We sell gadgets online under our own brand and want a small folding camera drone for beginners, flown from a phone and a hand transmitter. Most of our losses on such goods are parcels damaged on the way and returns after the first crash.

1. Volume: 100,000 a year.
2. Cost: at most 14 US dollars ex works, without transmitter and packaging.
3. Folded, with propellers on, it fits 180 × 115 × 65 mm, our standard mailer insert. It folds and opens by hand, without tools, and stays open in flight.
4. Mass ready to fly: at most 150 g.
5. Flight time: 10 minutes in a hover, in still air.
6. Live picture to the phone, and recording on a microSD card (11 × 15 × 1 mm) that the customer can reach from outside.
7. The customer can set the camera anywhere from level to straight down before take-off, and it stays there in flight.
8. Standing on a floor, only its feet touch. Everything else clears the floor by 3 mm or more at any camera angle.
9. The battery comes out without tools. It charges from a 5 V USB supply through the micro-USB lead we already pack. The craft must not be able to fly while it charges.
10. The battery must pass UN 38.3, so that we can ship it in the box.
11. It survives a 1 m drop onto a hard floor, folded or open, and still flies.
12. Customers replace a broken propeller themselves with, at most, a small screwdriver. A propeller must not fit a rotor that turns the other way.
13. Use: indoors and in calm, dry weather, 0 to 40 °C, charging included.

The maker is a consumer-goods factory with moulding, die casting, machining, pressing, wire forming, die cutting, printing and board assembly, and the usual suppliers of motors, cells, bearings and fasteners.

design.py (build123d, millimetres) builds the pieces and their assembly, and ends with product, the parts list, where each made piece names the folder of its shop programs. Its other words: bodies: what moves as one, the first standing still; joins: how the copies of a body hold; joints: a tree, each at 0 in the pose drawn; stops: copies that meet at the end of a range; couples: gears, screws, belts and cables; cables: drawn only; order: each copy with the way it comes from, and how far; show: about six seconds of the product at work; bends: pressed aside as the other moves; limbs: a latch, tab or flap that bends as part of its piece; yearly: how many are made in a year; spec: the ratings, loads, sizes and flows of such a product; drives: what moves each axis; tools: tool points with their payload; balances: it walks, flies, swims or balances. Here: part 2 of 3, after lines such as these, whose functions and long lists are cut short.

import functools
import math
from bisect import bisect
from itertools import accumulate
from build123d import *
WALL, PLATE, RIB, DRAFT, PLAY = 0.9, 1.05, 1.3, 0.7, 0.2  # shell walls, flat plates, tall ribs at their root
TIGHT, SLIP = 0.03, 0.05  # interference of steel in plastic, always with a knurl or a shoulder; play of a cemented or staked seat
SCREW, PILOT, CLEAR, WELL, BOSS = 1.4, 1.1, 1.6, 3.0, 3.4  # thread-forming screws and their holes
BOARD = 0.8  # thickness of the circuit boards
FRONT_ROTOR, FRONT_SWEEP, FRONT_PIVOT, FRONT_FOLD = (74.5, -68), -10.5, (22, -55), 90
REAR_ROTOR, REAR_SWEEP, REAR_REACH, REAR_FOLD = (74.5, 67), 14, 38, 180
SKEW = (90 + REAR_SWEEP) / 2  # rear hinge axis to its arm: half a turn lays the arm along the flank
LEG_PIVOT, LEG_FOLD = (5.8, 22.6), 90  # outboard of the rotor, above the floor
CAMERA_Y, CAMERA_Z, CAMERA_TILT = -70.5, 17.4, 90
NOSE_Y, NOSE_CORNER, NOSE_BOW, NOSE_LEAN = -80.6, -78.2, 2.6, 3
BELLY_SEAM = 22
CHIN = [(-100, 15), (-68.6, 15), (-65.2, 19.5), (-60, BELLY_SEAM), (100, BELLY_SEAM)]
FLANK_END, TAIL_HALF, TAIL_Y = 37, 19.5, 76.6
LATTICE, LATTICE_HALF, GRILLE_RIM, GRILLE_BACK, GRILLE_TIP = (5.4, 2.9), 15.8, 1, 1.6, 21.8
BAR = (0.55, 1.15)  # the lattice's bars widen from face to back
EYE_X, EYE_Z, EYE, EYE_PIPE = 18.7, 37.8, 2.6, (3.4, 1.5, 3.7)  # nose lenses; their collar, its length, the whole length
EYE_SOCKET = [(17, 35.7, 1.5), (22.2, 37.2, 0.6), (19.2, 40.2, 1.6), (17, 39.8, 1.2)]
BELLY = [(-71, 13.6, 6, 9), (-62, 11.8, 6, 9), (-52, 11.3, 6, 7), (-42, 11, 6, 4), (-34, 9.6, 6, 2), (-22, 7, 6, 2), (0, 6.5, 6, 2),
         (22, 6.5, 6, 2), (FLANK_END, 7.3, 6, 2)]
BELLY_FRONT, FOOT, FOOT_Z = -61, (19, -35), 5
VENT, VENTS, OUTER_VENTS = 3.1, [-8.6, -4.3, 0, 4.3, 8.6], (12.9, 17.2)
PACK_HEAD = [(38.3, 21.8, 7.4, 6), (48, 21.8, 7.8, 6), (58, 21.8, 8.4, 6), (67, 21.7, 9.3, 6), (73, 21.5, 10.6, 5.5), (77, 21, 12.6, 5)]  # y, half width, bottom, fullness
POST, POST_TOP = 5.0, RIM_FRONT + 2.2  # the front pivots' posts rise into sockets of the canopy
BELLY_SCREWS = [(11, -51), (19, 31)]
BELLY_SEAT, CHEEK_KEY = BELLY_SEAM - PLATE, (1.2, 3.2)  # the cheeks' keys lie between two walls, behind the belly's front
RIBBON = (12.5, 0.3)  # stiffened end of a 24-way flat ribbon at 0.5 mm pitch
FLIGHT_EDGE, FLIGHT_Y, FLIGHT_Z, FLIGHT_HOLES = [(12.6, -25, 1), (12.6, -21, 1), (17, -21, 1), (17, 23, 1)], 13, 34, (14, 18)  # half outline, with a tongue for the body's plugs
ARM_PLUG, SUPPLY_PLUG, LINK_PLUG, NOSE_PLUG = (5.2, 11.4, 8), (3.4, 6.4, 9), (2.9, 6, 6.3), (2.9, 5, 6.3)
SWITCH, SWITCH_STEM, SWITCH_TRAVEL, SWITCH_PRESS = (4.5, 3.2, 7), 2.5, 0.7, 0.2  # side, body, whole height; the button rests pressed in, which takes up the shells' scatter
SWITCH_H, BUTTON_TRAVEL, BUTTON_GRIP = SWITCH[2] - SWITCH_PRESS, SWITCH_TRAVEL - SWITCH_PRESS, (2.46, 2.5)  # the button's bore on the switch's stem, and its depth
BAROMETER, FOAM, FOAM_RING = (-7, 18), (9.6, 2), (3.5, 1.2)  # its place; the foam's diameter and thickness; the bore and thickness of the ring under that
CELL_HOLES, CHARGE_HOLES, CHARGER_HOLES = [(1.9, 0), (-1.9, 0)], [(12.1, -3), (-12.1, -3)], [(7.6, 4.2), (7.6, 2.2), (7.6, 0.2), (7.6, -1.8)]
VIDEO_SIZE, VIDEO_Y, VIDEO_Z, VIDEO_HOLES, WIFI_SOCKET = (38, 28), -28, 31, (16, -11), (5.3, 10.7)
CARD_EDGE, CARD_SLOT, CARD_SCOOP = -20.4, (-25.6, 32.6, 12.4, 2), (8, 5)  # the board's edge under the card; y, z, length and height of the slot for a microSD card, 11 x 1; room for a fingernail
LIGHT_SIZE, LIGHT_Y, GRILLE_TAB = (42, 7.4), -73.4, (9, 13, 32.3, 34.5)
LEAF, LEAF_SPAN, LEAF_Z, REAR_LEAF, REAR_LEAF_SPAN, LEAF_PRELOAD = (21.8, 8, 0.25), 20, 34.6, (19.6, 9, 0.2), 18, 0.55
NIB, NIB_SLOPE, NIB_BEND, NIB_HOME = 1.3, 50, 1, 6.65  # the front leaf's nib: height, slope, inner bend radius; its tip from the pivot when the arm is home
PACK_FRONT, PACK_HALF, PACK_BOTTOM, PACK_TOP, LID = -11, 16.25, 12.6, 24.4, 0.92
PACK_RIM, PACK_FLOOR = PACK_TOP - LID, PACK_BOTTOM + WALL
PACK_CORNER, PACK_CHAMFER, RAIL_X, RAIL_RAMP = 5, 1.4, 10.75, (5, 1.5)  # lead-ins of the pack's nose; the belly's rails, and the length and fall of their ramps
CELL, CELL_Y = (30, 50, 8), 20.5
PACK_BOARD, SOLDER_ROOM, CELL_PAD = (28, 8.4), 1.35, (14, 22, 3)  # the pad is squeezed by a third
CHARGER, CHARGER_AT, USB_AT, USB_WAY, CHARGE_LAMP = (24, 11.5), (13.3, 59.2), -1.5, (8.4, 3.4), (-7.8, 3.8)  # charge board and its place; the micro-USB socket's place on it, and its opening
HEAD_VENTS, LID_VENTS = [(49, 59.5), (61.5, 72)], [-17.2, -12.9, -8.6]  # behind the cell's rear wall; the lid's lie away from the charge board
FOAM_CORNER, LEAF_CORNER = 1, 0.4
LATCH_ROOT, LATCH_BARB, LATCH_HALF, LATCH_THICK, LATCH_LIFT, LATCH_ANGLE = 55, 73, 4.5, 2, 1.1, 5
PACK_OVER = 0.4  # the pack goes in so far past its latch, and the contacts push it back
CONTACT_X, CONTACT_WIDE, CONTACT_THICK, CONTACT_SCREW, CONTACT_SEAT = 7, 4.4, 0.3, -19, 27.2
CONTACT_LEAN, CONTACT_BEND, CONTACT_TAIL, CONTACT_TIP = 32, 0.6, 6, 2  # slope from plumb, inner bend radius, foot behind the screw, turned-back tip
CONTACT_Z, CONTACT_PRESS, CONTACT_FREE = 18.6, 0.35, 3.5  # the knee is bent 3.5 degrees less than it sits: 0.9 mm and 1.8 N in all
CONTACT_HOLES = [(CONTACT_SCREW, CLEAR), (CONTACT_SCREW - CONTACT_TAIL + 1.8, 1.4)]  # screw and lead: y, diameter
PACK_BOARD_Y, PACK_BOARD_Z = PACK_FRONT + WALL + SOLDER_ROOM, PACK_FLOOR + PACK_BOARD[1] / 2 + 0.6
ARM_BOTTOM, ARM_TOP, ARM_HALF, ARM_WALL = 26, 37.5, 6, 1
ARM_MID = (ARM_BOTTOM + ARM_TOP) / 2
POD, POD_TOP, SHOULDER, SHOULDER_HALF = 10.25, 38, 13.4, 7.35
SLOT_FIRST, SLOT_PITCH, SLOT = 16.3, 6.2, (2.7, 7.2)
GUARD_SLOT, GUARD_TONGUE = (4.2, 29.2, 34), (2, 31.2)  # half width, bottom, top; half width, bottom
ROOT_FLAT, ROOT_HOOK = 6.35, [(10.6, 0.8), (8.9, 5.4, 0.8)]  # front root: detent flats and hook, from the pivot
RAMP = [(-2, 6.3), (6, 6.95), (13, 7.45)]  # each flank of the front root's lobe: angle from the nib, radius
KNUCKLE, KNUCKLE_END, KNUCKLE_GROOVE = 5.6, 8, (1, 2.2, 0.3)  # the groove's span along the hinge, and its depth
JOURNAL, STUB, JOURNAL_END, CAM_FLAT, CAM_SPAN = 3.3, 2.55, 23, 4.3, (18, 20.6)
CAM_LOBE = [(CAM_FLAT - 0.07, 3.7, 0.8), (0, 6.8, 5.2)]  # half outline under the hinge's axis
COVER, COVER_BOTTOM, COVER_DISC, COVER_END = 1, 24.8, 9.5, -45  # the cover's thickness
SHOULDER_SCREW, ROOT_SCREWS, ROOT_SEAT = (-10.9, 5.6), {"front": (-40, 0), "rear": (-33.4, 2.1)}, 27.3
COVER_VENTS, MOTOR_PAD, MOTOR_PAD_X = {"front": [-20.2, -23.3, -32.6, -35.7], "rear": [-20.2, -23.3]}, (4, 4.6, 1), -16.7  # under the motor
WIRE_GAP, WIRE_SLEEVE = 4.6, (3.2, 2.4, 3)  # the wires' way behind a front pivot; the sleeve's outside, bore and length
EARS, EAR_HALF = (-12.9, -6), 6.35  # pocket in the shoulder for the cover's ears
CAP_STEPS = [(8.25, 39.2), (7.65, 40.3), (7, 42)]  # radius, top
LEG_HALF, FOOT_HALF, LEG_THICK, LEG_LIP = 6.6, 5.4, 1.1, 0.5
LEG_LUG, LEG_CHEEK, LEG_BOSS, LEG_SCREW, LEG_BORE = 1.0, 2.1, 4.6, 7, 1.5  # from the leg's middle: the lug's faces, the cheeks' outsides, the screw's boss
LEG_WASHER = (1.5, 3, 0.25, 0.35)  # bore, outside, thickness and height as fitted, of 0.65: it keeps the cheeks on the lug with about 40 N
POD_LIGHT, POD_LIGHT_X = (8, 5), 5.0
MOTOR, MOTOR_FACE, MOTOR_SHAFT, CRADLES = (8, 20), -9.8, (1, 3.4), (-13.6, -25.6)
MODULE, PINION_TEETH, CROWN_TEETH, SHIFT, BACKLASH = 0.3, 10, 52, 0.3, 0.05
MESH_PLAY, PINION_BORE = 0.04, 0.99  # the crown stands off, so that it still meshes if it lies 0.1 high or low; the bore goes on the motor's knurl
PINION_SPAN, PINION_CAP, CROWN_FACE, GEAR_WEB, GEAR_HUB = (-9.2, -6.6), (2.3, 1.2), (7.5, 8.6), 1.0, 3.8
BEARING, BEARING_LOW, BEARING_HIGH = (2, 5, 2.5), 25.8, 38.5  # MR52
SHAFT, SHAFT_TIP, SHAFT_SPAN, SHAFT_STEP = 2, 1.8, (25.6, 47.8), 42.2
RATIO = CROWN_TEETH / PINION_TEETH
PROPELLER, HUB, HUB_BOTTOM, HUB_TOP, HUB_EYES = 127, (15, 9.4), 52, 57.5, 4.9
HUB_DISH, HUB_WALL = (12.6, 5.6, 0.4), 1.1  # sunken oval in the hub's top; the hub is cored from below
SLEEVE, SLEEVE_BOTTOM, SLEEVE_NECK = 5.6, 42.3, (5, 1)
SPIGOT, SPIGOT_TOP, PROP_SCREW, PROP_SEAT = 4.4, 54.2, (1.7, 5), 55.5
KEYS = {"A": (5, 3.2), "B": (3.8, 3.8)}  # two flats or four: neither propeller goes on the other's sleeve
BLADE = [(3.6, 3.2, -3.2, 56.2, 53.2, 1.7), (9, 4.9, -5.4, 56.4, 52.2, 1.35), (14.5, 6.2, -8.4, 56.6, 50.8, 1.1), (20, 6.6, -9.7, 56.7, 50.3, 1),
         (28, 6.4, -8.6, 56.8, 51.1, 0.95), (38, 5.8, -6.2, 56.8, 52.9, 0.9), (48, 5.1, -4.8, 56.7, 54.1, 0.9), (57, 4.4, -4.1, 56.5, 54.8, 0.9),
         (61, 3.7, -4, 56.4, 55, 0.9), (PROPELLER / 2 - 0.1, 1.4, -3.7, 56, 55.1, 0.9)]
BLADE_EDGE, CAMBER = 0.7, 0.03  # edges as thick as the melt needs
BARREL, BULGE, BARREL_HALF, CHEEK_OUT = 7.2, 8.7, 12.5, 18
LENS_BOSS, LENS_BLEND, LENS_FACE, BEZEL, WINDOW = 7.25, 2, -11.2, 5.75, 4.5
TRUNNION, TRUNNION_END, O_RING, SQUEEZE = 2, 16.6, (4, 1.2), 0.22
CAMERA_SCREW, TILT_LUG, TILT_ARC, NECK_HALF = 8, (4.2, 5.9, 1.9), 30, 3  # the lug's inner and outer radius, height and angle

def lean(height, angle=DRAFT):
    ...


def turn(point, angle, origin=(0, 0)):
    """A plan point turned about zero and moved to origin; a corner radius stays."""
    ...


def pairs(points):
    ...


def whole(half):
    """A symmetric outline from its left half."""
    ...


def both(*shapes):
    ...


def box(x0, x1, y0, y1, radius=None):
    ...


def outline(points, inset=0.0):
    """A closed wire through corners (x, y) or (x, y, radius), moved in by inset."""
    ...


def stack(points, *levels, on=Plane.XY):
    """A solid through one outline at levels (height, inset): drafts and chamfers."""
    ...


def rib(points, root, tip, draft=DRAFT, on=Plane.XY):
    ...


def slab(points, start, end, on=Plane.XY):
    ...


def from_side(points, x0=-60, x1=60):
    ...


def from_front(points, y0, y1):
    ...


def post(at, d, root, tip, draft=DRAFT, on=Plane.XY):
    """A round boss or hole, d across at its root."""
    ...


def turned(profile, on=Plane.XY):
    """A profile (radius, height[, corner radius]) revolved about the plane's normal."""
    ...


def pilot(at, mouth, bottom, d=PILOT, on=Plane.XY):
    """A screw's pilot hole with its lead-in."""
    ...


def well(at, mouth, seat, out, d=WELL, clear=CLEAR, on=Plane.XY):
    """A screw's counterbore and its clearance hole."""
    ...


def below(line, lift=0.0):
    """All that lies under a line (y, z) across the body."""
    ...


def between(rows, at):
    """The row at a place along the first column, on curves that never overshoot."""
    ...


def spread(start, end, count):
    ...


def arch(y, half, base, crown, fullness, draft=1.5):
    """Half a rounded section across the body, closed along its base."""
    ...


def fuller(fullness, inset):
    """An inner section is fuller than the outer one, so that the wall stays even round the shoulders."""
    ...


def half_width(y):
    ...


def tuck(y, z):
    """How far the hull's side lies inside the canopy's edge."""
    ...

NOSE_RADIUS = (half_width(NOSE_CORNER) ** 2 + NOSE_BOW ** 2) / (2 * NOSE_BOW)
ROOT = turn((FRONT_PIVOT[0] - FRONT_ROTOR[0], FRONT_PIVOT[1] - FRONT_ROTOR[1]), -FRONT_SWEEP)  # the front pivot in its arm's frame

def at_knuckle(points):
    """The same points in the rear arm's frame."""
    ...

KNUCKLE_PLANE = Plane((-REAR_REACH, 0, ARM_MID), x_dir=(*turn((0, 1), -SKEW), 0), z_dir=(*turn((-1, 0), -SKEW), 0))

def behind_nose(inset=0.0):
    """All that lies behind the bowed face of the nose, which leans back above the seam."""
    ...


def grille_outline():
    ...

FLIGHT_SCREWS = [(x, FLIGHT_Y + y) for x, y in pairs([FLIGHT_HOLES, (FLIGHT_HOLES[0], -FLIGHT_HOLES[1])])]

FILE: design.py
def make_grille():
    """Diamond lattice between the two nose lenses; two tabs lie behind the hull's nose."""
    pitch, rise = LATTICE
    frame = stack(grille_outline(), (74, GRILLE_RIM), (84, GRILLE_RIM), on=Plane.XZ) & slab(box(-LATTICE_HALF, LATTICE_HALF, -90, -70), 30, 50)
    diamonds = []
    for x, z in [((i + j % 2 / 2) * pitch, EYE_Z + 0.4 + j * rise / 2) for i in range(-3, 4) for j in range(-2, 3)]:
        face = -NOSE_Y - x * x / (2 * NOSE_RADIUS)
        cell = [(x - pitch / 2, z), (x, z - rise / 2), (x + pitch / 2, z), (x, z + rise / 2)]
        diamonds.append(stack(cell, (face + 0.4, BAR[0] / 2 - 0.08), (face - 1.1, BAR[1] / 2), (face - 2.4, BAR[1] / 2), on=Plane.XZ) & frame)
    shape, tab = stack(grille_outline(), (74, 0.1), (84, 0.1), on=Plane.XZ), from_front(box(*GRILLE_TAB), -90, -70).cut(behind_nose(3.2))
    with BuildPart() as grille:
        add(shape & behind_nose(0.1).cut(behind_nose(GRILLE_BACK)))
        add(both(tab & shape & behind_nose(1.2), tab & behind_nose(2.05)))  # tabs
        add([diamond for diamond in diamonds if diamond and diamond.volume > 2.5], mode=Mode.SUBTRACT)
        add(both(from_front(EYE_SOCKET, -90, -70).cut(behind_nose(0.45))), mode=Mode.SUBTRACT)
        add([post(at, EYE, 70, 85, 0, Plane.XZ) for at in pairs([(EYE_X, EYE_Z)])], mode=Mode.SUBTRACT)
    return grille.part


def make_nose_lens():
    """Light pipe, cemented in from behind up to its collar."""
    stem, (collar, step, tip) = (EYE - SLIP) / 2, EYE_PIPE
    with BuildPart() as lens:
        add(turned([(0, 0), (collar / 2 - 0.05, 0), (collar / 2, step), (stem, step), (stem, tip, 0.6), (0, tip)]))
    return lens.part


@functools.cache
def belly_skin(inset=0.0):
    rows = [between(BELLY, y) for y in spread(BELLY[0][0] - inset, BELLY[-1][0] + inset, 19)]
    return Solid.make_loft([arch(y, half_width(y) - tuck(y, BELLY_SEAM) - inset, BELLY_SEAM + inset, bottom + inset * 1.02, fuller(n, inset), draft) for y, bottom, n, draft in rows])


def belly_end():
    """Behind the belly, where the battery's head closes the body."""
    return from_side([(FLANK_END - 0.05, 24), (FLANK_END - 0.35, 0), (60, 0), (60, 24)])


def vent(x, front, rear):
    return box(x - VENT / 2, x + VENT / 2, front, rear, 1.5)


def belly_vents():
    """Slots under the boards and along the sides, and two windows between the rails, where a thumb helps the pack out."""
    slots = [(x, *span) for x in VENTS for span in ((-55 if abs(x) < 5 else -46.5, -25), (-23, -14))]
    slots += pairs([(OUTER_VENTS[0], *span) for span in ((-46.5, -25), (-23, -14), (-10, 11.5), (14.5, 34))])
    slots += pairs([(OUTER_VENTS[1], *span) for span in ((-54, -39.5), (-23, -14), (-10, 11.5), (14.5, 26.5))])
    return [*(vent(*slot) for slot in slots), *(box(0.6 - RAIL_X, RAIL_X - 0.6, *span, 1.5) for span in ((-10, 11.5), (14.5, 33.5)))]


def make_belly():
    """Bottom cover: holds the camera's cheeks and guides the battery."""
    with BuildPart() as belly:
        add(belly_skin())
        walls = [rib(box(-30, 30, BELLY_FRONT, BELLY_FRONT + CHEEK_KEY[0]), 12, BELLY_SEAM + 2, 0.55),
                 *both(rib(box(BARREL_HALF - 2, CHEEK_OUT + 1.6, BELLY_FRONT + CHEEK_KEY[1], BELLY_FRONT + CHEEK_KEY[1] + 1.3), 12, BELLY_SEAM + 2, 0.55))]
        add(belly_skin(WALL).cut(*walls), mode=Mode.SUBTRACT)
        add(stack(box(-19.6, 19.6, -90, BELLY_FRONT), (10, 0), (BELLY_SEAM + 2, -lean(14, 0.55))), mode=Mode.SUBTRACT)
        add(below(CHIN), mode=Mode.INTERSECT)
        add(from_front([(-9, CAMERA_Z - 1, 1), (9, CAMERA_Z - 1, 1), (10, 24), (-10, 24)], BELLY_FRONT - 1, BELLY_FRONT + 2), mode=Mode.SUBTRACT)  # room for the ribbon's loop
        add(belly_end(), mode=Mode.SUBTRACT)
        # Screw posts, the battery's rails and stops, feet and vents
        inside = [post(at, POST + 0.2, 6, BELLY_SEAM) for at in pairs(BELLY_SCREWS)]
        stop, top, mouth = PACK_FRONT - PACK_OVER, PACK_BOTTOM - PLAY / 2, FLANK_END - 0.5
        ramp = from_side([(stop - 1, 0), (stop - 1, top), (mouth - RAIL_RAMP[0], top), (mouth, top - RAIL_RAMP[1]), (mouth, 0)])
        inside += both(rib(box(RAIL_X - 0.55, RAIL_X + 0.55, stop - 0.6, mouth), 6, top, 0.55) & ramp, rib(box(RAIL_X - 0.5, RAIL_X + 4, stop - 1.5, stop), 6, PACK_BOTTOM + 4, 0.55))
        add([solid & belly_skin(WALL / 2) for solid in inside])
        add([post(at, 4.4, 13, FOOT_Z, 6).cut(belly_skin(WALL / 2)) for at in pairs([FOOT])])
        add([well(at, 4, BELLY_SEAT, 23, WELL - 0.1) for at in pairs(BELLY_SCREWS)], mode=Mode.SUBTRACT)
        add([slab(opening, 4, 14) for opening in belly_vents()], mode=Mode.SUBTRACT)
        slot = [(BARREL_HALF + PLAY, CAMERA_Z - NECK_HALF), (CHEEK_OUT - 0.1, CAMERA_Z - NECK_HALF), (CHEEK_OUT, 24), (BARREL_HALF + 0.1, 24)]
        add(both(from_front(slot, BELLY_FRONT - 1, BELLY_FRONT + CHEEK_KEY[1] + 1.5)), mode=Mode.SUBTRACT)
    return belly.part


def leaf_line():
    """The middle of the front leaf's strip, seen from above: end, foot, nib, foot, end."""
    middle, slope = -LEAF[2] / 2, math.radians(NIB_SLOPE)
    apex = NIB + (NIB_BEND + LEAF[2] / 2) * (1 / math.cos(slope) - 1)
    foot = apex / math.tan(slope)
    return [(middle, -LEAF[0] / 2), (middle, -foot), (middle + apex, 0), (middle, foot), (middle, LEAF[0] / 2)]


def make_detent_leaf():
    """Spring with a nib that rides over the lobe of a front arm's root."""
    with BuildPart() as leaf:
        with BuildSketch():
            with BuildLine():
                FilletPolyline(*leaf_line(), radius=NIB_BEND + LEAF[2] / 2)
            trace(line_width=LEAF[2])
        extrude(amount=LEAF[1] / 2, both=True)
        with BuildSketch(Plane.YZ):
            RectangleRounded(*LEAF[:2], LEAF_CORNER)
        extrude(amount=2 * NIB, both=True, mode=Mode.INTERSECT)
    return leaf.part


def make_rear_detent_leaf():
    """Flat spring that presses on the cam of a rear arm."""
    with BuildPart() as leaf:
        with BuildSketch(Plane.YZ):
            RectangleRounded(*REAR_LEAF[:2], LEAF_CORNER)
        extrude(amount=-REAR_LEAF[2])
    return leaf.part


@functools.cache
def pack_skin(inset=0.0):
    top = PACK_RIM + inset
    rows = [between(PACK_HEAD, y) for y in spread(PACK_HEAD[0][0] - 1, PACK_HEAD[-1][0] + 0.5, 9)]
    head = Solid.make_loft([arch(y, half - inset * 1.04, top, bottom + inset * 1.12, fuller(n, inset), 2) for y, half, bottom, n in rows])
    ends = stack(box(-30, 30, PACK_HEAD[0][0], PACK_HEAD[-1][0]), (top + 1, inset), (5, inset + lean(top - 4, 1)))
    side, chamfer = inset + lean(top - PACK_BOTTOM), PACK_CHAMFER - 0.6 * inset
    plan = whole([(PACK_HALF, PACK_FRONT, PACK_CORNER), (PACK_HALF, PACK_HEAD[0][0] + 6)])
    tongue = stack(plan, (top, inset), (PACK_BOTTOM + inset + chamfer, side), (PACK_BOTTOM + inset, side + chamfer))
    return (head & ends).fuse(tongue)


def contact_windows():
    """A notch in the pack's front wall for each contact."""
    half, z = CONTACT_WIDE / 2 + 0.6, CONTACT_Z - 3.2
    return [from_front([(x - half, z), (x + half, z), (x + half + 0.15, 26), (x - half - 0.15, 26)], PACK_FRONT - 1, PACK_FRONT + WALL + 0.3) for x in (CONTACT_X, -CONTACT_X)]


def latch_notch():
    """Its floor stops the latch before that is overbent."""
    return from_front(box(-LATCH_HALF - 0.3, LATCH_HALF + 0.3, PACK_TOP - LATCH_THICK - 2.2, 26), PACK_HEAD[-1][0] - 2, 82)


CHARGER_PLANE = Plane((*CHARGER_AT, PACK_RIM - 0.05 - CHARGER[1] / 2), x_dir=(0, -1, 0), z_dir=(-1, 0, 0))  # its parts face inboard


def make_battery_tray():
    """Closed round the cell, with a wall across each end of it; only the head behind that has vents, for the charger."""
    front, rear, board_back = CELL_Y - CELL[1] / 2 - PLAY, CELL_Y + CELL[1] / 2 + PLAY, PACK_BOARD_Y + BOARD + 0.05
    notch = lambda x, half, z: rib(box(x - half, x + half, PACK_FRONT, LATCH_ROOT), PACK_RIM + 0.1, z)  # for leads
    (x, y), reach, sill = CHARGER_AT, CHARGER[0] / 2 + 0.1, PACK_RIM - 0.1 - CHARGER[1]
    with BuildPart() as tray:
        add(pack_skin())
        add(pack_skin(WALL), mode=Mode.SUBTRACT)
        inside = [rib(box(-17, 17, front - 1.15, front), PACK_FLOOR - 0.4, PACK_RIM, 0.55).cut(notch(0, 3.2, PACK_BOARD_Z - 1.4), *[notch(hole[0], 0.8, PACK_RIM - 2.8) for hole in CHARGE_HOLES]),
                  rib(box(-CELL[0] / 2, CELL[0] / 2, rear, rear + 1.25), 7, PACK_RIM, 0.55).cut(notch(x - 4, 2.2, PACK_RIM - 1.8))]
        # The protection board stands in the nose's round corners, on two rests, and two ribs back it against the contacts
        inside += both(rib(box(12, 13.1, board_back, front - 0.5), PACK_FLOOR - 0.4, PACK_BOARD_Z + 1.2, 0.55), rib(box(10.5, 11.6, PACK_FRONT + 0.5, board_back), PACK_FLOOR - 0.4, PACK_FLOOR + 0.55))
        inside.append(rib(box(-0.6, 0.6, rear + 0.6, LATCH_ROOT), 7, PACK_TOP - LATCH_THICK, 0.55))  # carries the latch's root
        slot = stack(box(x - BOARD - 0.1, x + 0.1, y - reach, y + reach), (sill, 0), (PACK_RIM, -0.12))  # for the charge board
        inside += [rib(box(x - BOARD - 1.25, x + 1.25, y + way * (reach - 1.1), y + way * (reach + 1.2)), 7, sill + 4.5, 0.55).cut(slot) for way in (1, -1)]
        add([solid & pack_skin(WALL / 2) for solid in inside])
        add([*contact_windows(), latch_notch()], mode=Mode.SUBTRACT)
        add([slab(vent(across, *span), 5, 14) for across in (*LID_VENTS[:2], *VENTS, OUTER_VENTS[1]) for span in HEAD_VENTS if across or span[0] > LATCH_ROOT], mode=Mode.SUBTRACT)
    return tray.part


def make_battery_lid():
    """Cemented on the tray; its tongue is the latch, pressed down at the tail to free the pack. The charging socket can be reached only with the pack out."""
    under, tail, barb = PACK_RIM, PACK_HEAD[-1][0], PACK_TOP + PLAY + LATCH_LIFT
    plan = [(PACK_HALF, PACK_FRONT, PACK_CORNER), (PACK_HALF, PACK_HEAD[0][0]), *[(half, y) for y, half, *_ in PACK_HEAD]]
    face, socket = CHARGER_AT[0] - BOARD + PLAY, CHARGER_AT[1] - USB_AT
    with BuildPart() as lid:
        add(slab(whole(plan), under, PACK_TOP))
        add(from_side([(PACK_FRONT, PACK_TOP - 0.4), (PACK_FRONT + 1, PACK_TOP), (PACK_FRONT, PACK_TOP)]), mode=Mode.SUBTRACT)
        add(both(slab([(LATCH_HALF, LATCH_ROOT, 0.5), (LATCH_HALF + 1.1, LATCH_ROOT, 0.5), (LATCH_HALF + 1.1, 82), (LATCH_HALF, 82)], 20, 26)), mode=Mode.SUBTRACT)
        add(slab(box(-LATCH_HALF, LATCH_HALF, LATCH_ROOT - 7, tail + 2), PACK_TOP - LATCH_THICK, PACK_TOP))
        add(from_side([(LATCH_BARB - 3.6, PACK_TOP), (LATCH_BARB, PACK_TOP), (LATCH_BARB, barb), (LATCH_BARB - 0.6, barb)], -3.5, 3.5))
        # Lips that locate it in the tray, and ribs over the protection board
        add(both(rib(box(PACK_HALF - 2.05, PACK_HALF - 1.05, 12, 20), under, under - 1.1), rib(box(19.65, 20.65, 52, 60), under, under - 1.1), rib(box(10.2, 11.3, PACK_BOARD_Y - 0.4, PACK_BOARD_Y + BOARD + 0.4), under, under - 0.8)))
        add(slab(box(face - USB_WAY[1], face, socket - USB_WAY[0] / 2, socket + USB_WAY[0] / 2, 0.4), 20, 26), mode=Mode.SUBTRACT)
        add(post((face - 1.2, CHARGER_AT[1] - CHARGE_LAMP[0]), 1.2, 20, 26, 0), mode=Mode.SUBTRACT)  # shows the charge lamp
        add([slab(vent(x, *span), 20, 26) for x in LID_VENTS for span in HEAD_VENTS], mode=Mode.SUBTRACT)
        add(contact_windows(), mode=Mode.SUBTRACT)
    return lid.part


def make_cell():
    with BuildPart() as cell:
        Box(*CELL, align=(Align.CENTER, Align.CENTER, Align.MIN))
        fillet(cell.edges().filter_by(Axis.Y), 2)
    return cell.part


def make_cell_pad():
    with BuildPart() as pad:
        with BuildSketch():
            RectangleRounded(*CELL_PAD[:2], FOAM_CORNER)
        extrude(amount=CELL_PAD[2])
    return pad.part


def contact_line():
    """The middle of the contact's strip, seen from the side: tail, knee, nose, tip."""
    foot, nose = CONTACT_SEAT + CONTACT_THICK / 2, PACK_BOARD_Y + CONTACT_PRESS
    knee = nose - (foot - CONTACT_Z) * math.tan(math.radians(CONTACT_LEAN))
    return [(CONTACT_SCREW - CONTACT_TAIL, foot), (knee, foot), (nose, CONTACT_Z), (nose - CONTACT_TIP * math.sin(math.radians(CONTACT_LEAN)), CONTACT_Z - CONTACT_TIP * math.cos(math.radians(CONTACT_LEAN)))]


def make_battery_contact():
    """Bronze leaf: screwed to the hull's floor, its nose presses on a pad of the pack."""
    with BuildPart() as contact:
        with BuildSketch(Plane.YZ):
            with BuildLine():
                FilletPolyline(*contact_line(), radius=CONTACT_BEND + CONTACT_THICK / 2)
            trace(line_width=CONTACT_THICK)
        extrude(amount=CONTACT_WIDE / 2, both=True)
        add([post((0, y), d, CONTACT_SEAT - 1, CONTACT_SEAT + 1, 0) for y, d in CONTACT_HOLES], mode=Mode.SUBTRACT)
    return contact.part


# ================================================================ circuit boards
def oblong(size):
    return box(-size[0] / 2, size[0] / 2, -size[1] / 2, size[1] / 2, 1)


FLIGHT_PLAN = whole(FLIGHT_EDGE)
VIDEO_PLAN = [*oblong(VIDEO_SIZE)[:3], (CARD_EDGE, VIDEO_SIZE[1] / 2, 1), (CARD_EDGE, -VIDEO_SIZE[1] / 4, 1)]


def bare_board(plan, holes=()):
    with BuildPart() as board:
        with BuildSketch():
            add(Face(outline(plan)))
            if holes:
                with Locations(*holes):
                    Circle(CLEAR / 2, mode=Mode.SUBTRACT)
        extrude(amount=BOARD, dir=(0, 0, 1))
    return board.part


def make_flight_board():
    return bare_board(FLIGHT_PLAN, [(x, y - FLIGHT_Y) for x, y in FLIGHT_SCREWS])


def make_video_board():
    return bare_board(VIDEO_PLAN, pairs([VIDEO_HOLES]))


def make_nose_light_board():
    return bare_board(oblong(LIGHT_SIZE))


def make_pod_light_board():
    return bare_board(oblong(POD_LIGHT))


def make_battery_board():
    return bare_board(oblong(PACK_BOARD))


def make_charge_board():
    return bare_board(oblong(CHARGER))


def make_barometer_ring():
    """Foam tape, sticky on both faces, that stands round the barometer and keeps all adhesive off its port."""
    with BuildPart() as ring:
        with BuildSketch():
            Circle(FOAM[0] / 2)
            Circle(FOAM_RING[0] / 2, mode=Mode.SUBTRACT)
        extrude(amount=FOAM_RING[1])
    return ring.part


def make_barometer_foam():
    """Dry open-cell disc on that ring; it keeps the rotors' draught off the barometer."""
    with BuildPart() as foam:
        with BuildSketch():
            Circle(FOAM[0] / 2)
        extrude(amount=FOAM[1])
    return foam.part


def mated_plug(size):
    """An upright header with its keyed plug in it; the ways lie along y."""
    across, along, high = size
    with BuildPart() as plug:
        Box(across, along, high - 2, align=(Align.CENTER, Align.CENTER, Align.MIN))
        Box(across - 0.8, along - 0.8, high, align=(Align.CENTER, Align.CENTER, Align.MIN))
    return plug.part


def make_arm_plug():
    return mated_plug(ARM_PLUG)


def make_supply_plug():
    return mated_plug(SUPPLY_PLUG)


def make_video_plug():
    return mated_plug(LINK_PLUG)


def make_nose_plug():
    return mated_plug(NOSE_PLUG)


def make_switch_body():
    with BuildPart() as switch:
        Box(SWITCH[0], SWITCH[0], SWITCH[1], align=(Align.CENTER, Align.CENTER, Align.MIN))
        add(post((0, 0), SWITCH_STEM + 0.1, 1.2 - BUTTON_TRAVEL, SWITCH[1], 0), mode=Mode.SUBTRACT)
    return switch.part


def make_switch_plunger():
    with BuildPart() as plunger:
        add(post((0, 0), SWITCH_STEM, 1.2, SWITCH_H, 0))
    return plunger.part


# ================================================================ arms
def arm_skin(plan, top=ARM_TOP):
    """A plan drawn both ways from the arm's middle, with its upper edge broken."""
    return stack(plan, (ARM_BOTTOM, lean(ARM_MID - ARM_BOTTOM)), (ARM_MID, 0), (top - 0.45, lean(top - 0.45 - ARM_MID)), (top, 0.5))


def arm_room(plan):
    return stack(plan, (ARM_BOTTOM - 1, ARM_WALL), (ARM_TOP - ARM_WALL, ARM_WALL + lean(ARM_TOP - ARM_BOTTOM, 0.55)))


SHOULDER_PLAN = [(-SHOULDER - 0.9, -ARM_HALF, 1), (-SHOULDER + 0.3, -SHOULDER_HALF, 1.2), (-5, -SHOULDER_HALF), (-5, SHOULDER_HALF), (-SHOULDER + 0.3, SHOULDER_HALF, 1.2), (-SHOULDER - 0.9, ARM_HALF, 1)]


def root_plan():
    """A front arm's root: hook, two detent flats, and a round into the front face."""
    front = -ROOT_FLAT, -(ARM_HALF + ROOT[1]) / math.cos(math.radians(FRONT_SWEEP)) - ROOT_FLAT * math.tan(math.radians(FRONT_SWEEP))
    points = [turn(p, -FRONT_SWEEP, ROOT) for p in (*ROOT_HOOK, (2.5, ROOT_FLAT), (-ROOT_FLAT, ROOT_FLAT, 5.5), (*front, 6))]
    return [(points[0][0], ARM_HALF, 0.6), *points[1:]]


def rear_plan(back):
    """A rear arm's root: cut along the hinge's axis, or so far behind it."""
    return [(-REAR_REACH - y / math.tan(math.radians(SKEW)) - back / math.sin(math.radians(SKEW)), y) for y in (ARM_HALF, -ARM_HALF)]


def slot_outlines(kind):
    """Four cooling slots; a rear arm's last runs under its stop lug, and ends there at the screw's boss."""
    ends = [SLOT[1] / 2] * 3 + [SLOT[1] / 2 if kind == "front" else 0]
    return [box(-x - SLOT[0] / 2, -x + SLOT[0] / 2, -SLOT[1] / 2, end, 0.6) for k, end in enumerate(ends) for x in [SLOT_FIRST + k * SLOT_PITCH]]


def guard_slot():
    """The U in the pod's tip, where a rotor guard clips in."""
    (half, low, high), (inner, tip) = GUARD_SLOT, GUARD_TONGUE
    return [(-half, low, 0.8), (half, low, 0.8), (half, high, 0.5), (inner, high, 0.5), (inner, tip, 0.6), (-inner, tip, 0.6), (-inner, high, 0.5), (-half, high, 0.5)]


def motor_bed(grow=0.0):
    return post((0, ARM_MID), MOTOR[0] + grow, MOTOR_FACE + 0.1, MOTOR_FACE - MOTOR[1] - 0.1, 0, Plane.YZ)


def pod_cap():
    """The pod's stepped, polished top; its boss holds the upper bearing."""
    (wide, low), (middle, step), (narrow, top) = CAP_STEPS
    roof, seat = ARM_TOP - ARM_WALL, (BEARING[1] - TIGHT) / 2
    return turned([(1.8, top), (narrow, top, 0.7), (narrow + 0.03, step), (middle, step, 0.45), (middle + 0.02, low), (wide - 0.05, low, 0.45), (wide, roof),
                   (wide - 1, roof), (wide - 1.05, low - 0.6), (narrow - 1, step - 0.6), (narrow - 1.03, top - 1), (seat + 1.1, top - 1), (seat + 1.05, BEARING_HIGH),
                   (seat + 0.2, BEARING_HIGH), (seat, BEARING_HIGH + 0.3), (seat, BEARING_HIGH + BEARING[2]), (1.8, BEARING_HIGH + BEARING[2])])


def arm_shell(skin, rooms, kind):
    """What both arms share: pod, shoulder, cooling slots, motor cradles and screw bosses. One core forms cradles and bearing seat, and so sets the mesh."""
    drop, cap = lean(ARM_MID - ARM_BOTTOM), CAP_STEPS[0][0] - WALL / 2
    shoulder = [(SHOULDER_SCREW[0], side * SHOULDER_SCREW[1]) for side in (1, -1)]
    with BuildPart() as arm:
        add(skin)
        add(turned([(0, ARM_BOTTOM), (POD - drop, ARM_BOTTOM), (POD, ARM_MID), (POD - drop, POD_TOP, 0.4), (0, POD_TOP)]))
        add(rooms, mode=Mode.SUBTRACT)
        add(turned([(0, 25), (POD - ARM_WALL, 25), (POD - ARM_WALL - lean(ARM_TOP - ARM_BOTTOM, 0.55), ARM_TOP - ARM_WALL), (cap, ARM_TOP - ARM_WALL), (cap, ARM_TOP - 0.1), (POD - 1.3, ARM_TOP - 0.1), (POD - 1.1, POD_TOP), (0, POD_TOP)]), mode=Mode.SUBTRACT)
        add(pod_cap())
        cradles = [rib(box(x - 0.6, x + 0.6, -5.4, 5.4), ARM_TOP - 0.5, ARM_MID + 1.2) for x in CRADLES]
        add([cradle.cut(motor_bed()) for cradle in cradles])
        add(post(ROOT_SCREWS[kind], BOSS, ARM_TOP - 0.5, ROOT_SEAT + COVER))
        add([post(at, BOSS - 0.2, ARM_TOP - 0.6, ARM_BOTTOM + COVER) for at in shoulder])
        add(slab(box(*EARS, -EAR_HALF, EAR_HALF), 25, ARM_BOTTOM + COVER), mode=Mode.SUBTRACT)
        add([pilot(at, ARM_BOTTOM + COVER, ARM_BOTTOM + 4.7) for at in shoulder], mode=Mode.SUBTRACT)
        add(pilot(ROOT_SCREWS[kind], ROOT_SEAT + COVER, ROOT_SEAT + 5.7), mode=Mode.SUBTRACT)
        add([slab(slot, ARM_MID + 3, 39) for slot in slot_outlines(kind)], mode=Mode.SUBTRACT)
        add(from_side(guard_slot(), 7, 13), mode=Mode.SUBTRACT)
    return arm.part


def beam_room(root):
    return arm_room([*root, (-4, -ARM_HALF), (-4, ARM_HALF)])


def wire_notch():
    """Where the wires leave a front arm's root."""
    return Pos(*ROOT) * Rot(0, 0, -FRONT_SWEEP - 46) * from_side([(-2.1, 25), (2.1, 25), (1.9, 30.3, 0.8), (-1.9, 30.3, 0.8)], -10, -4.2)

def lobe_section(z, inset):
    """The lobe between a front root's two flats: a ramp up from each, and a dwell between them."""
    flanks = [[(*turn((inset - r, 0), -FRONT_SWEEP - (angle if way > 0 else FRONT_FOLD - angle), ROOT), z) for angle, r in RAMP] for way in (1, -1)]
    crest, pivot = (*turn((inset - RAMP[-1][1], 0), -FRONT_SWEEP - FRONT_FOLD / 2, ROOT), z), (*ROOT, z)
    return Wire([Edge.make_line(pivot, flanks[0][0]), Edge.make_three_point_arc(*flanks[0]), Edge.make_three_point_arc(flanks[0][-1], crest, flanks[1][-1]),
                 Edge.make_three_point_arc(*flanks[1][::-1]), Edge.make_line(flanks[1][0], pivot)])


@functools.cache
def make_front_left_arm():
    levels = [(ARM_BOTTOM + 0.8, 1.8), (LEAF_Z - LEAF[1] / 2, 0.02), (ARM_MID, 0), (ARM_TOP - 0.5, lean(ARM_TOP - ARM_MID)), (ARM_TOP - 0.05, 0.6)]  # it tapers below, and so lifts the nib as the arm goes on
    lobe = Solid.make_loft([lobe_section(*level) for level in levels], ruled=True)
    with BuildPart() as arm:
        add(arm_shell(arm_skin([*root_plan(), *SHOULDER_PLAN]).fuse(lobe), beam_room(root_plan()), "front"))
        add(post(ROOT, POST + 2.7, ARM_TOP - 0.5, ARM_BOTTOM))  # sleeve on the hull's post
        strut = [(4.4, 0.5 - ARM_HALF - ROOT[1]), (5.9, 0.5 - ARM_HALF - ROOT[1]), (3.6, -1), (2.1, -1)]  # from the open stop to the sleeve
        add(Pos(*ROOT) * rib(strut, ARM_TOP - 0.5, ARM_BOTTOM, 0.55))
        add(post(ROOT, POST + 0.3 + PLAY / 2, ARM_BOTTOM, ARM_TOP), mode=Mode.SUBTRACT)
        lead_in = [(-ROOT_FLAT - 0.4, ARM_BOTTOM), (-ROOT_FLAT + 0.4, ARM_BOTTOM), (-ROOT_FLAT - 0.4, ARM_BOTTOM + 2)]  # lifts the leaf as the arm goes on
        add([wire_notch(), Pos(*ROOT) * Rot(0, 0, -FRONT_SWEEP) * from_front(lead_in, -8, 8)], mode=Mode.SUBTRACT)
    return arm.part


def make_front_right_arm():
    return mirror(make_front_left_arm(), Plane.XZ)


def wire_channel(half, start, end, top):
    """A way for the wires along the rear hinge's axis, open underneath."""
    return rib(at_knuckle(box(start, end, -half, half)), ARM_BOTTOM - 1, top, 0.55)


@functools.cache
def make_rear_left_arm():
    ahead = arm_skin([*rear_plan(0), *SHOULDER_PLAN])
    start, end, deep = KNUCKLE_GROOVE
    groove = [(KNUCKLE, start), (KNUCKLE - deep, start + deep), (KNUCKLE - deep, end - deep), (KNUCKLE, end)]
    barrel = turned([(0, -14), (KNUCKLE, -14), *groove, (KNUCKLE, KNUCKLE_END, 0.4), (JOURNAL, KNUCKLE_END), (JOURNAL, CAM_SPAN[0] + 0.5), (STUB, CAM_SPAN[0] + 0.5),
                     (STUB, JOURNAL_END - 0.3), (STUB - 0.3, JOURNAL_END), (0, JOURNAL_END)], KNUCKLE_PLANE)
    # The cam: two flats, a round back, and a lobe on the side that passes the leaf
    section = whole([(CAM_FLAT - 0.1, -CAM_FLAT + 0.2, CAM_FLAT - 0.9), (CAM_FLAT, 0), *CAM_LOBE])
    cam = slab(section, *CAM_SPAN, KNUCKLE_PLANE) & stack(at_knuckle(box(*CAM_SPAN, -6, 6)), (25, lean(ARM_MID - 25, 0.55)), (ARM_MID, 0), (38, lean(38 - ARM_MID, 0.55)))
    face = stack(box(-70, 0, -ARM_HALF, 40), (ARM_BOTTOM, lean(ARM_MID - ARM_BOTTOM)), (ARM_MID, 0), (ARM_TOP, lean(ARM_TOP - ARM_MID)))
    vault = post((0, 0), 2 * (KNUCKLE - deep - ARM_WALL), -10, KNUCKLE_END, 0, KNUCKLE_PLANE).fuse(slab(box(-70, 0, -20, 40), 20, ARM_MID + 2.6))
    channel = wire_channel(3.3, -9, KNUCKLE_END - 2.4, ARM_TOP) & vault & rib(box(-70, 0, -ARM_HALF + ARM_WALL + 0.02, 40), ARM_BOTTOM - 1, ARM_TOP, 0.55)
    rooms = [beam_room(rear_plan(0)), channel, wire_channel(1.25, 0, JOURNAL_END + 1, ARM_MID + 1.2)]
    with BuildPart() as arm:
        add(arm_shell(ahead.fuse(barrel & face, cam), rooms, "rear"))
    return arm.part


def make_rear_right_arm():
    return mirror(make_rear_left_arm(), Plane.XZ)


def arm_cover(plan, kind):
    """The arm's underside: motor cradles, lower bearing seat, light board's rest and the leg's lug."""
    top, (leg_x, leg_z) = ARM_BOTTOM + COVER, LEG_PIVOT
    seat, rear = (BEARING[1] - TIGHT) / 2, MOTOR_FACE - MOTOR[1]
    with BuildPart() as cover:
        add(stack(plan, (ARM_BOTTOM, ARM_WALL + 0.15), (top, ARM_WALL + 0.17)))
        add(slab(box(EARS[0] + 0.1, EARS[1] - 0.3, -EAR_HALF + 0.1, EAR_HALF - 0.1), ARM_BOTTOM, top))
        add(stack(box(-SHOULDER, -5, -3.8, 3.8, 1), (COVER_BOTTOM, 0.1), (ARM_BOTTOM, 0)))
        add(slab(box(-8, EARS[1] - 0.3, -EAR_HALF, EAR_HALF), COVER_BOTTOM + 0.3, ARM_BOTTOM) & post((0, 0), 2 * POD - 3, 20, 30, 0))
        add(turned([(0, COVER_BOTTOM), (COVER_DISC, COVER_BOTTOM, 0.3), (COVER_DISC, ARM_BOTTOM), (POD - ARM_WALL - 0.06, ARM_BOTTOM), (POD - ARM_WALL - 0.06, top - 0.3), (POD - ARM_WALL - 0.4, top),
                    (POD - 2.15, top), (POD - 2.25, COVER_BOTTOM + COVER), (seat + 1.1, COVER_BOTTOM + COVER), (seat + 1.05, BEARING_LOW + BEARING[2]), (0, BEARING_LOW + BEARING[2])]))
        cradles = [rib(box(x - 0.6, x + 0.6, -2.6, 2.6), top - 0.3, ARM_MID - 2.6) for x in CRADLES]
        add([cradle.cut(motor_bed(PLAY)) for cradle in cradles])
        add([rib(box(x, x + 1.25, -2, 2), ARM_BOTTOM, ARM_MID - 2.4) for x in (MOTOR_FACE, rear - 1.35)])
        add(rib(box(seat + 0.6, POD_LIGHT_X, -0.6, 0.6), ARM_BOTTOM - 0.5, ARM_BOTTOM + 3.6))
        add(post(ROOT_SCREWS[kind], POST - 0.1, ARM_BOTTOM + 0.1, ROOT_SEAT + COVER))
        lug = [(leg_x - 2, COVER_BOTTOM + 0.2), (leg_x - 1.9, leg_z - 1.9, 1.8), (leg_x + 1.9, leg_z - 1.9, 1.8), (leg_x + 2, COVER_BOTTOM + 0.2)]
        add(from_front(lug, -2, 2) & stack(box(0, 12, -LEG_LUG, LEG_LUG), *[(z, (leg_z - z) * lean(1, 0.55)) for z in (COVER_BOTTOM + 0.2, 20)]))
        # Holes
        add(turned([(0, 24), (1.7, 24), (1.7, BEARING_LOW), (seat, BEARING_LOW), (seat, BEARING_LOW + BEARING[2] - 0.3), (seat + 0.2, BEARING_LOW + BEARING[2]), (0, BEARING_LOW + BEARING[2])]), mode=Mode.SUBTRACT)
        x, y = SHOULDER_SCREW
        add([slab(box(x - CLEAR / 2, x + CLEAR / 2, side * (y - CLEAR / 2), side * 9, CLEAR / 2 - 0.05), 24, 28) for side in (1, -1)], mode=Mode.SUBTRACT)
        add([slab(box(x - 1, x + 1, -2.6, 2.6, 0.9), 24, top + 0.1) for x in COVER_VENTS[kind]], mode=Mode.SUBTRACT)
        add(well(ROOT_SCREWS[kind], ARM_BOTTOM - 0.1, ROOT_SEAT, 30), mode=Mode.SUBTRACT)
        add(post(LEG_PIVOT, LEG_BORE, -3, 3, 0, Plane.XZ), mode=Mode.SUBTRACT)
    return cover.part


def make_front_arm_cover():
    return arm_cover(box(COVER_END - WALL, -7, -ARM_HALF, ARM_HALF), "front")


@functools.cache
def make_rear_left_cover():
    with BuildPart() as cover:
        add(arm_cover([*rear_plan(0), (-7, -ARM_HALF), (-7, ARM_HALF)], "rear"))
        tongue = slab(at_knuckle(box(-6, KNUCKLE_END - 2.6, -2.2, 2.2)), ARM_BOTTOM + 0.6, ARM_BOTTOM + 1.6) & slab(box(-70, 0, -ARM_HALF + ARM_WALL + 0.2, 40), 20, 30)
        add(tongue.cut(post(ROOT_SCREWS["rear"], WELL + 0.6, 20, 30, 0)))
    return cover.part


def make_rear_right_cover():
    return mirror(make_rear_left_cover(), Plane.XZ)


def make_motor_pad():
    """Presses the motor up into the arm's cradles, which set the mesh, and keeps it from turning."""
    with BuildPart() as pad:
        with BuildSketch():
            RectangleRounded(*MOTOR_PAD[:2], FOAM_CORNER)
        extrude(amount=MOTOR_PAD[2])
    return pad.part


def make_wire_sleeve():
    """Shrunk on an arm's four wires; too thick for their way out of the root, it takes their pull."""
    with BuildPart() as sleeve:
        with BuildSketch(Plane.YZ):
            Circle(WIRE_SLEEVE[0] / 2)
            Circle(WIRE_SLEEVE[1] / 2, mode=Mode.SUBTRACT)
        extrude(amount=WIRE_SLEEVE[2] / 2, both=True)
    return sleeve.part


def leg_section(z, half):
    """The leg's blade follows the pod's round."""
    edge, inner = math.sqrt(POD ** 2 - half ** 2), POD - LEG_THICK
    points = [(edge, -half), (POD, 0), (edge, half), (edge - 1.15, half), (inner, 0), (edge - 1.15, -half)]
    a, b, c, d, e, f = [(x, y, z) for x, y in points]
    return Wire([Edge.make_three_point_arc(a, b, c), Edge.make_line(c, d), Edge.make_three_point_arc(d, e, f), Edge.make_line(f, a)])


def make_leg():
    x, z = LEG_PIVOT
    back = x - (COVER_BOTTOM - z)
    cheek = [(POD - 1, COVER_BOTTOM), (back, COVER_BOTTOM, 2.6), (back, z - 2.8), (x + 0.2, z - 4.6), (x + 0.6, 12.6), (x + 1.4, 11.6), (POD - 1, 3)]
    boss = [(POD - 1.2, COVER_BOTTOM), cheek[1], (back, z - 2.3, 1.5), (POD - 1.2, z - 2.5)]
    drafted = lambda y0, y1: stack(box(y0, y1, 0, 30), *[(at, (x - at) * lean(1, 0.55)) for at in (POD - 0.8, back - 0.5)], on=Plane.YZ)  # true to size at the pivot
    with BuildPart() as leg:
        add(Solid.make_loft([leg_section(0, FOOT_HALF), leg_section(COVER_BOTTOM / 2, (FOOT_HALF + LEG_HALF) / 2 + 0.2), leg_section(COVER_BOTTOM, LEG_HALF)]))
        add([from_front(cheek, -5, 5) & drafted(side * LEG_LUG, side * LEG_CHEEK) for side in (1, -1)])
        add(from_front(boss, -5, 5) & drafted(LEG_LUG + 0.5, LEG_BOSS))
        add(turned([(POD + 0.1, COVER_BOTTOM - LEG_LIP - 0.1), (POD + 0.1, COVER_BOTTOM + 0.1), (POD - LEG_LIP - 0.1, COVER_BOTTOM + 0.1)]), mode=Mode.SUBTRACT)
        add([post(LEG_PIVOT, LEG_BORE, 0, 5, 0, Plane.XZ), post(LEG_PIVOT, PILOT, 0, -5, 0, Plane.XZ)], mode=Mode.SUBTRACT)
    return leg.part


def make_leg_washer():
    """Curved spring washer, as the screw's head has pressed it."""
    bore, out, thick, high = LEG_WASHER
    radius = out ** 2 / (8 * (high - thick))
    with BuildPart() as washer:
        with BuildSketch(Plane.XZ):
            with Locations((0, high - thick - radius)):
                Circle(radius + thick)
                Circle(radius, mode=Mode.SUBTRACT)
        extrude(amount=out, both=True)
        add(turned(box(bore / 2, out / 2, -1, 1)), mode=Mode.INTERSECT)
    return washer.part


# ================================================================ rotor drive
PITCH_R = MODULE * PINION_TEETH / 2
BASE_R = PITCH_R * math.cos(math.radians(20))
PINION_TIP, PINION_ROOT = PITCH_R + MODULE * (1 + SHIFT), PITCH_R - MODULE * (1.25 - SHIFT)
CROWN_TIP, CROWN_ROOT = PITCH_R - MODULE * (1 - SHIFT) + MESH_PLAY, PINION_TIP + MODULE / 4 + MESH_PLAY  # above the motor's axis


def tooth_angle(radius):
    """Half the angle that a pinion tooth fills at a radius."""
    involute = lambda angle: math.tan(angle) - angle
    pressure = math.radians(20)
    return (math.pi / 2 + 2 * SHIFT * math.tan(pressure)) / PINION_TEETH + involute(pressure) - involute(math.acos(min(BASE_R / radius, 1)))


def make_pinion():
    """Spur pinion on the motor's shaft; its axis is z. A cap closes its bore, and takes the gate clear of the teeth."""
    wide = PINION_SPAN[1] - PINION_SPAN[0]
    polar = lambda r, a: (r * math.cos(a), r * math.sin(a))
    with BuildPart() as pinion:
        with BuildSketch():
            with BuildLine():
                for k in range(PINION_TEETH):
                    middle = 2 * math.pi * k / PINION_TEETH
                    flanks = [[polar(r, middle + way * tooth_angle(r)) for r in (PINION_ROOT, BASE_R, (BASE_R + PINION_TIP) / 2 - 0.04, PINION_TIP)] for way in (-1, 1)]
                    for flank in flanks:
                        Line(*flank[:2])
                        ThreePointArc(*flank[1:])
                    Line(flanks[0][-1], flanks[1][-1])
                    Line(flanks[1][0], polar(PINION_ROOT, middle + 2 * math.pi / PINION_TEETH - tooth_angle(PINION_ROOT)))
            make_face()
        extrude(amount=wide)
        add(post((0, 0), PINION_CAP[0], wide, wide + PINION_CAP[1], 2))
        bore, deep = PINION_BORE / 2, MOTOR_FACE + MOTOR_SHAFT[1] + 0.1 - PINION_SPAN[0]
        add(turned([(0, 0), (bore + 0.15, 0), (bore, 0.3), (bore, deep), (0, deep)]), mode=Mode.SUBTRACT)
    return pinion.part


def crown_section(radius):
    """A crown tooth at one radius: the rack that rolls with the pinion there."""
    rolling = radius / RATIO
    slope = math.tan(math.acos(BASE_R / rolling))
    half = rolling * (math.pi / PINION_TEETH - tooth_angle(rolling)) - BACKLASH / 2
    levels = [(half + (h - MESH_PLAY - rolling) * slope, ARM_MID + h) for h in (CROWN_TIP, CROWN_ROOT)]
    return Plane.YZ.offset(radius) * outline([*levels, (levels[1][0], levels[1][1] + 0.1), (-levels[1][0], levels[1][1] + 0.1), *[(-y, z) for y, z in levels[::-1]]])


def make_crown_gear():
    """Teeth on the underside of its web; its hub stands between the two bearings."""
    web, low, high = ARM_MID + CROWN_ROOT, BEARING_LOW + BEARING[2] + 0.1, BEARING_HIGH
    hub, bore = GEAR_HUB / 2, (SHAFT - TIGHT) / 2
    tooth = Solid.make_loft([crown_section(r) for r in CROWN_FACE], ruled=True)
    with BuildPart() as gear:
        add(turned([(bore + 0.15, low), (hub - 0.07, low), (hub, web), (CROWN_FACE[1] + 0.1, web), (CROWN_FACE[1] + 0.1, web + GEAR_WEB), (hub, web + GEAR_WEB), (hub - 0.05, high),
                    (bore, high), (bore, low + 0.3)]))
        add([tooth.rotate(Axis.Z, (k + 0.5) * 360 / CROWN_TEETH) for k in range(CROWN_TEETH)])
        with BuildSketch(Plane.XY.offset(web)):
            with PolarLocations(4.8, 5):
                Circle(1.8)
        extrude(amount=GEAR_WEB, mode=Mode.SUBTRACT)
    return gear.part


SHAFT_PROFILE = [(0, SHAFT_SPAN[0]), (SHAFT / 2 - 0.15, SHAFT_SPAN[0]), (SHAFT / 2, SHAFT_SPAN[0] + 0.15), (SHAFT / 2, SHAFT_STEP - 0.3), (SHAFT_TIP / 2, SHAFT_STEP),
                 (SHAFT_TIP / 2, SHAFT_SPAN[1] - 0.3), (SHAFT_TIP / 2 - 0.15, SHAFT_SPAN[1]), (0, SHAFT_SPAN[1])]


def make_rotor_shaft():
    """Knurled under the crown gear and under the sleeve, then hardened."""
    with BuildPart() as shaft:
        add(turned(SHAFT_PROFILE))
    return shaft.part


def make_bearing_outer():
    """Outer ring with its balls and shields."""
    bore, out, wide = BEARING
    with BuildPart() as ring:
        add(turned([(1.53, 0.2), (2.1, 0.2), (2.1, 0), (out / 2, 0), (out / 2, wide), (2.1, wide), (2.1, wide - 0.2), (1.53, wide - 0.2)]))
    return ring.part


def make_bearing_inner():
    with BuildPart() as ring:
        add(turned(box(BEARING[0] / 2, 1.5, 0, BEARING[2])))
    return ring.part


def make_motor_can():
    """8 x 20 coreless motor; its shaft leaves along +z from the face at z = 0."""
    with BuildPart() as can:
        add(turned([(0, -MOTOR[1]), (MOTOR[0] / 2, -MOTOR[1]), (MOTOR[0] / 2, 0, 0.4), (1.2, 0), (1.2, 0.3), (0.52, 0.3), (0.52, -16), (0, -16)]))
    return can.part


def make_motor_rotor():
    with BuildPart() as rotor:
        add(post((0, 0), MOTOR_SHAFT[0], -15.95, MOTOR_SHAFT[1], 0))
    return rotor.part


def spigot(hand, grow, top):
    """Its flats carry the torque from sleeve to propeller."""
    x, y = ((across + grow) / 2 for across in KEYS[hand])
    return post((0, 0), SPIGOT + grow, HUB_BOTTOM, top, 0) & slab(box(-x, x, -y, y), HUB_BOTTOM, top)


def make_sleeve(hand="A"):
    bore, neck, step = (SHAFT_TIP - TIGHT) / 2, SLEEVE_NECK[0] / 2, SLEEVE_BOTTOM + SLEEVE_NECK[1]
    with BuildPart() as sleeve:
        add(turned([(bore + 0.25, SLEEVE_BOTTOM), (neck, SLEEVE_BOTTOM), (neck, step), (SLEEVE / 2 - 0.1, step), (SLEEVE / 2, HUB_BOTTOM), (0, HUB_BOTTOM), (0, SHAFT_SPAN[1]),
                    (bore, SHAFT_SPAN[1]), (bore, SLEEVE_BOTTOM + 0.4)]))
        add(spigot(hand, 0, SPIGOT_TOP))
        add(pilot((0, 0), SPIGOT_TOP, PROP_SEAT - PROP_SCREW[1] - 0.7, 1.35), mode=Mode.SUBTRACT)
    return sleeve.part


def make_sleeve_b():
    return make_sleeve("B")


# ================================================================ propellers
BLADE_STATIONS = [*spread(BLADE[0][0], BLADE[-3][0], 12), BLADE[-2][0] - 1, BLADE[-2][0] + 1, BLADE[-1][0]]


def blade_line(radius, rise=0.0):
    """Leading edge, crest and trailing edge of the blade's middle, or of a face so much of its thickness above."""
    _, lead, trail, high, low, thick = between(BLADE, radius)
    crest = Vector(radius, (lead + trail) / 2, (high + low) / 2 + CAMBER * (lead - trail) + rise * thick)
    return Vector(radius, lead, high + rise * BLADE_EDGE), crest, Vector(radius, trail, low + rise * BLADE_EDGE)


def blade_section(radius):
    upper, lower = blade_line(radius, 0.5), blade_line(radius, -0.5)
    curve = lambda points: Edge.make_bezier(points[0], points[1] * 2 - (points[0] + points[2]) / 2, points[2])
    return Wire([curve(upper), Edge.make_line(upper[2], lower[2]), curve(lower[::-1]), Edge.make_line(lower[0], upper[0])])


HUB_MID, HUB_CORE = (HUB_BOTTOM + HUB_TOP) / 2, HUB_TOP - HUB_DISH[2] - HUB_WALL


def make_propeller_ccw(hand="A"):
    """Two blades on an oval hub; it turns anticlockwise, seen from above."""
    blade = Solid.make_loft([blade_section(r) for r in BLADE_STATIONS])
    with BuildPart() as propeller:
        for z, inset in ((HUB_BOTTOM, 0.6), (HUB_BOTTOM + 0.2, 0.25), (HUB_BOTTOM + 0.7, 0.03), (HUB_MID, 0), (HUB_TOP - 0.35, 0.04), (HUB_TOP, 0.4)):
            with BuildSketch(Plane.XY.offset(z)):
                Ellipse(HUB[0] / 2 - inset, HUB[1] / 2 - inset, rotation=0)
        loft(ruled=True)
        add([blade, blade.rotate(Axis.Z, 180)])
        with BuildSketch(Plane.XY.offset(HUB_TOP)):
            Ellipse(HUB_DISH[0] / 2, HUB_DISH[1] / 2)
        extrude(amount=-HUB_DISH[2], mode=Mode.SUBTRACT)
        add(spigot(hand, 0.1, SPIGOT_TOP + 0.1), mode=Mode.SUBTRACT)
        add(well((0, 0), HUB_TOP, PROP_SEAT, HUB_BOTTOM + 1, 3.6, 1.9), mode=Mode.SUBTRACT)
        with BuildSketch(Plane.XY.offset(HUB_BOTTOM)):
            Ellipse(HUB[0] / 2 - HUB_WALL, HUB[1] / 2 - HUB_WALL)
            Circle(SPIGOT / 2 + HUB_WALL, mode=Mode.SUBTRACT)
            Rectangle(SPIGOT - 0.4, HUB[1], mode=Mode.SUBTRACT)
        extrude(amount=HUB_CORE - HUB_BOTTOM, taper=DRAFT, mode=Mode.SUBTRACT)
        add([post(at, 2, HUB_TOP, HUB_CORE, 0) for at in pairs([(HUB_EYES, 0)])], mode=Mode.SUBTRACT)
    return propeller.part


def make_propeller_cw():
    return mirror(make_propeller_ccw("B"), Plane.XZ)


# ================================================================ camera
FORWARD = Plane.XZ  # its normal is the line of sight
ACROSS = Plane((0, 0, 0), x_dir=(0, 0, 1), z_dir=(1, 0, 0))  # its normal is the tilt axis


def barrel_skin():
    half = [(BULGE, 4.2, 9), (BARREL + 0.1, 9.6, 2), (BARREL, BARREL_HALF - 0.25, 0.4), (TRUNNION, BARREL_HALF), (TRUNNION, TRUNNION_END - 0.3), (TRUNNION - 0.3, TRUNNION_END), (0, TRUNNION_END)]
    return turned([*[(r, -x, *rest) for r, x, *rest in half[::-1]], *half], ACROSS)


def barrel_room():
    half = [(BULGE - 1, 4, 8), (BARREL - 0.9, 9.4, 3), (BARREL - 1, BARREL_HALF - 1.3), (0, BARREL_HALF - PLATE)]
    return turned([*[(r, -x, *rest) for r, x, *rest in half[::-1]], *half], ACROSS)


MODULE_BASE, MODULE_BARREL, MODULE_BACK = (8.5, 3.6), (7, 4.6), 0.6  # lens module: square base, round barrel, its back ahead of the axis


def make_camera_front():
    face, ledge = -LENS_FACE, -LENS_FACE - 2.2
    with BuildPart() as front:
        add(barrel_skin().rotate(Axis.X, -90))
        add(turned([(0, 0), (LENS_BOSS + 0.35, 0), (LENS_BOSS, face, 1.1), (0, face)], FORWARD))
        fillet(front.edges(Select.NEW), LENS_BLEND)
        add(slab(box(-20, 20, -20, 0), -20, 20), mode=Mode.INTERSECT)
        add(barrel_room().cut(*[post(at, BOSS, 9, 0, on=FORWARD) for at in pairs([(CAMERA_SCREW, 0)])]), mode=Mode.SUBTRACT)
        add(turned([(0, -1), (6.5, -1), (6.3, ledge - PLATE), (MODULE_BARREL[0] / 2 + 0.1, ledge - PLATE), (MODULE_BARREL[0] / 2 + 0.1, ledge), (BEZEL, ledge), (BEZEL, face - 0.2), (BEZEL + 0.2, face), (0, face)], FORWARD), mode=Mode.SUBTRACT)
        # Six ribs hold the module's base; the lug limits the tilt
        seat = MODULE_BACK + MODULE_BASE[1]
        rest = [(MODULE_BARREL[0] / 2 + 0.3, ledge - 0.6), (MODULE_BARREL[0] / 2 + 0.36, seat), (MODULE_BASE[0] / 2 + 0.02, seat), (MODULE_BASE[0] / 2 + 0.06, 1.6), (6.7, 1.6), (6.7, ledge - 0.6)]
        key = slab([(x, -y) for x, y in rest], -1, 1) & rib(box(0, 8, -0.65, 0.65), ledge, 0, on=FORWARD)
        add([Rot(0, angle, 0) * Pos(0, 0, aside) * key for angle, aside in ((0, 0), (180, 0), (90, 2), (90, -2), (270, 2), (270, -2))])
        low, high, proud = TILT_LUG
        lug = [(0, low), (0, high), turn((0, high), TILT_ARC / 2), turn((0, high), TILT_ARC), (-lean(low, TILT_ARC), low)]
        add(from_side(lug, BARREL_HALF - 0.6, BARREL_HALF + proud))
        add([pilot(at, 0, 4.4, on=FORWARD) for at in pairs([(CAMERA_SCREW, 0)])], mode=Mode.SUBTRACT)
    return front.part


def ribbon_slot():
    """Passes the ribbon's stiffened end, above the screws' bosses."""
    half, low = RIBBON[0] / 2 + 0.45, POST / 2 + 0.3
    return from_front(box(-half, half, low, low + RIBBON[1] + 1.2, 0.3), 4, 12)
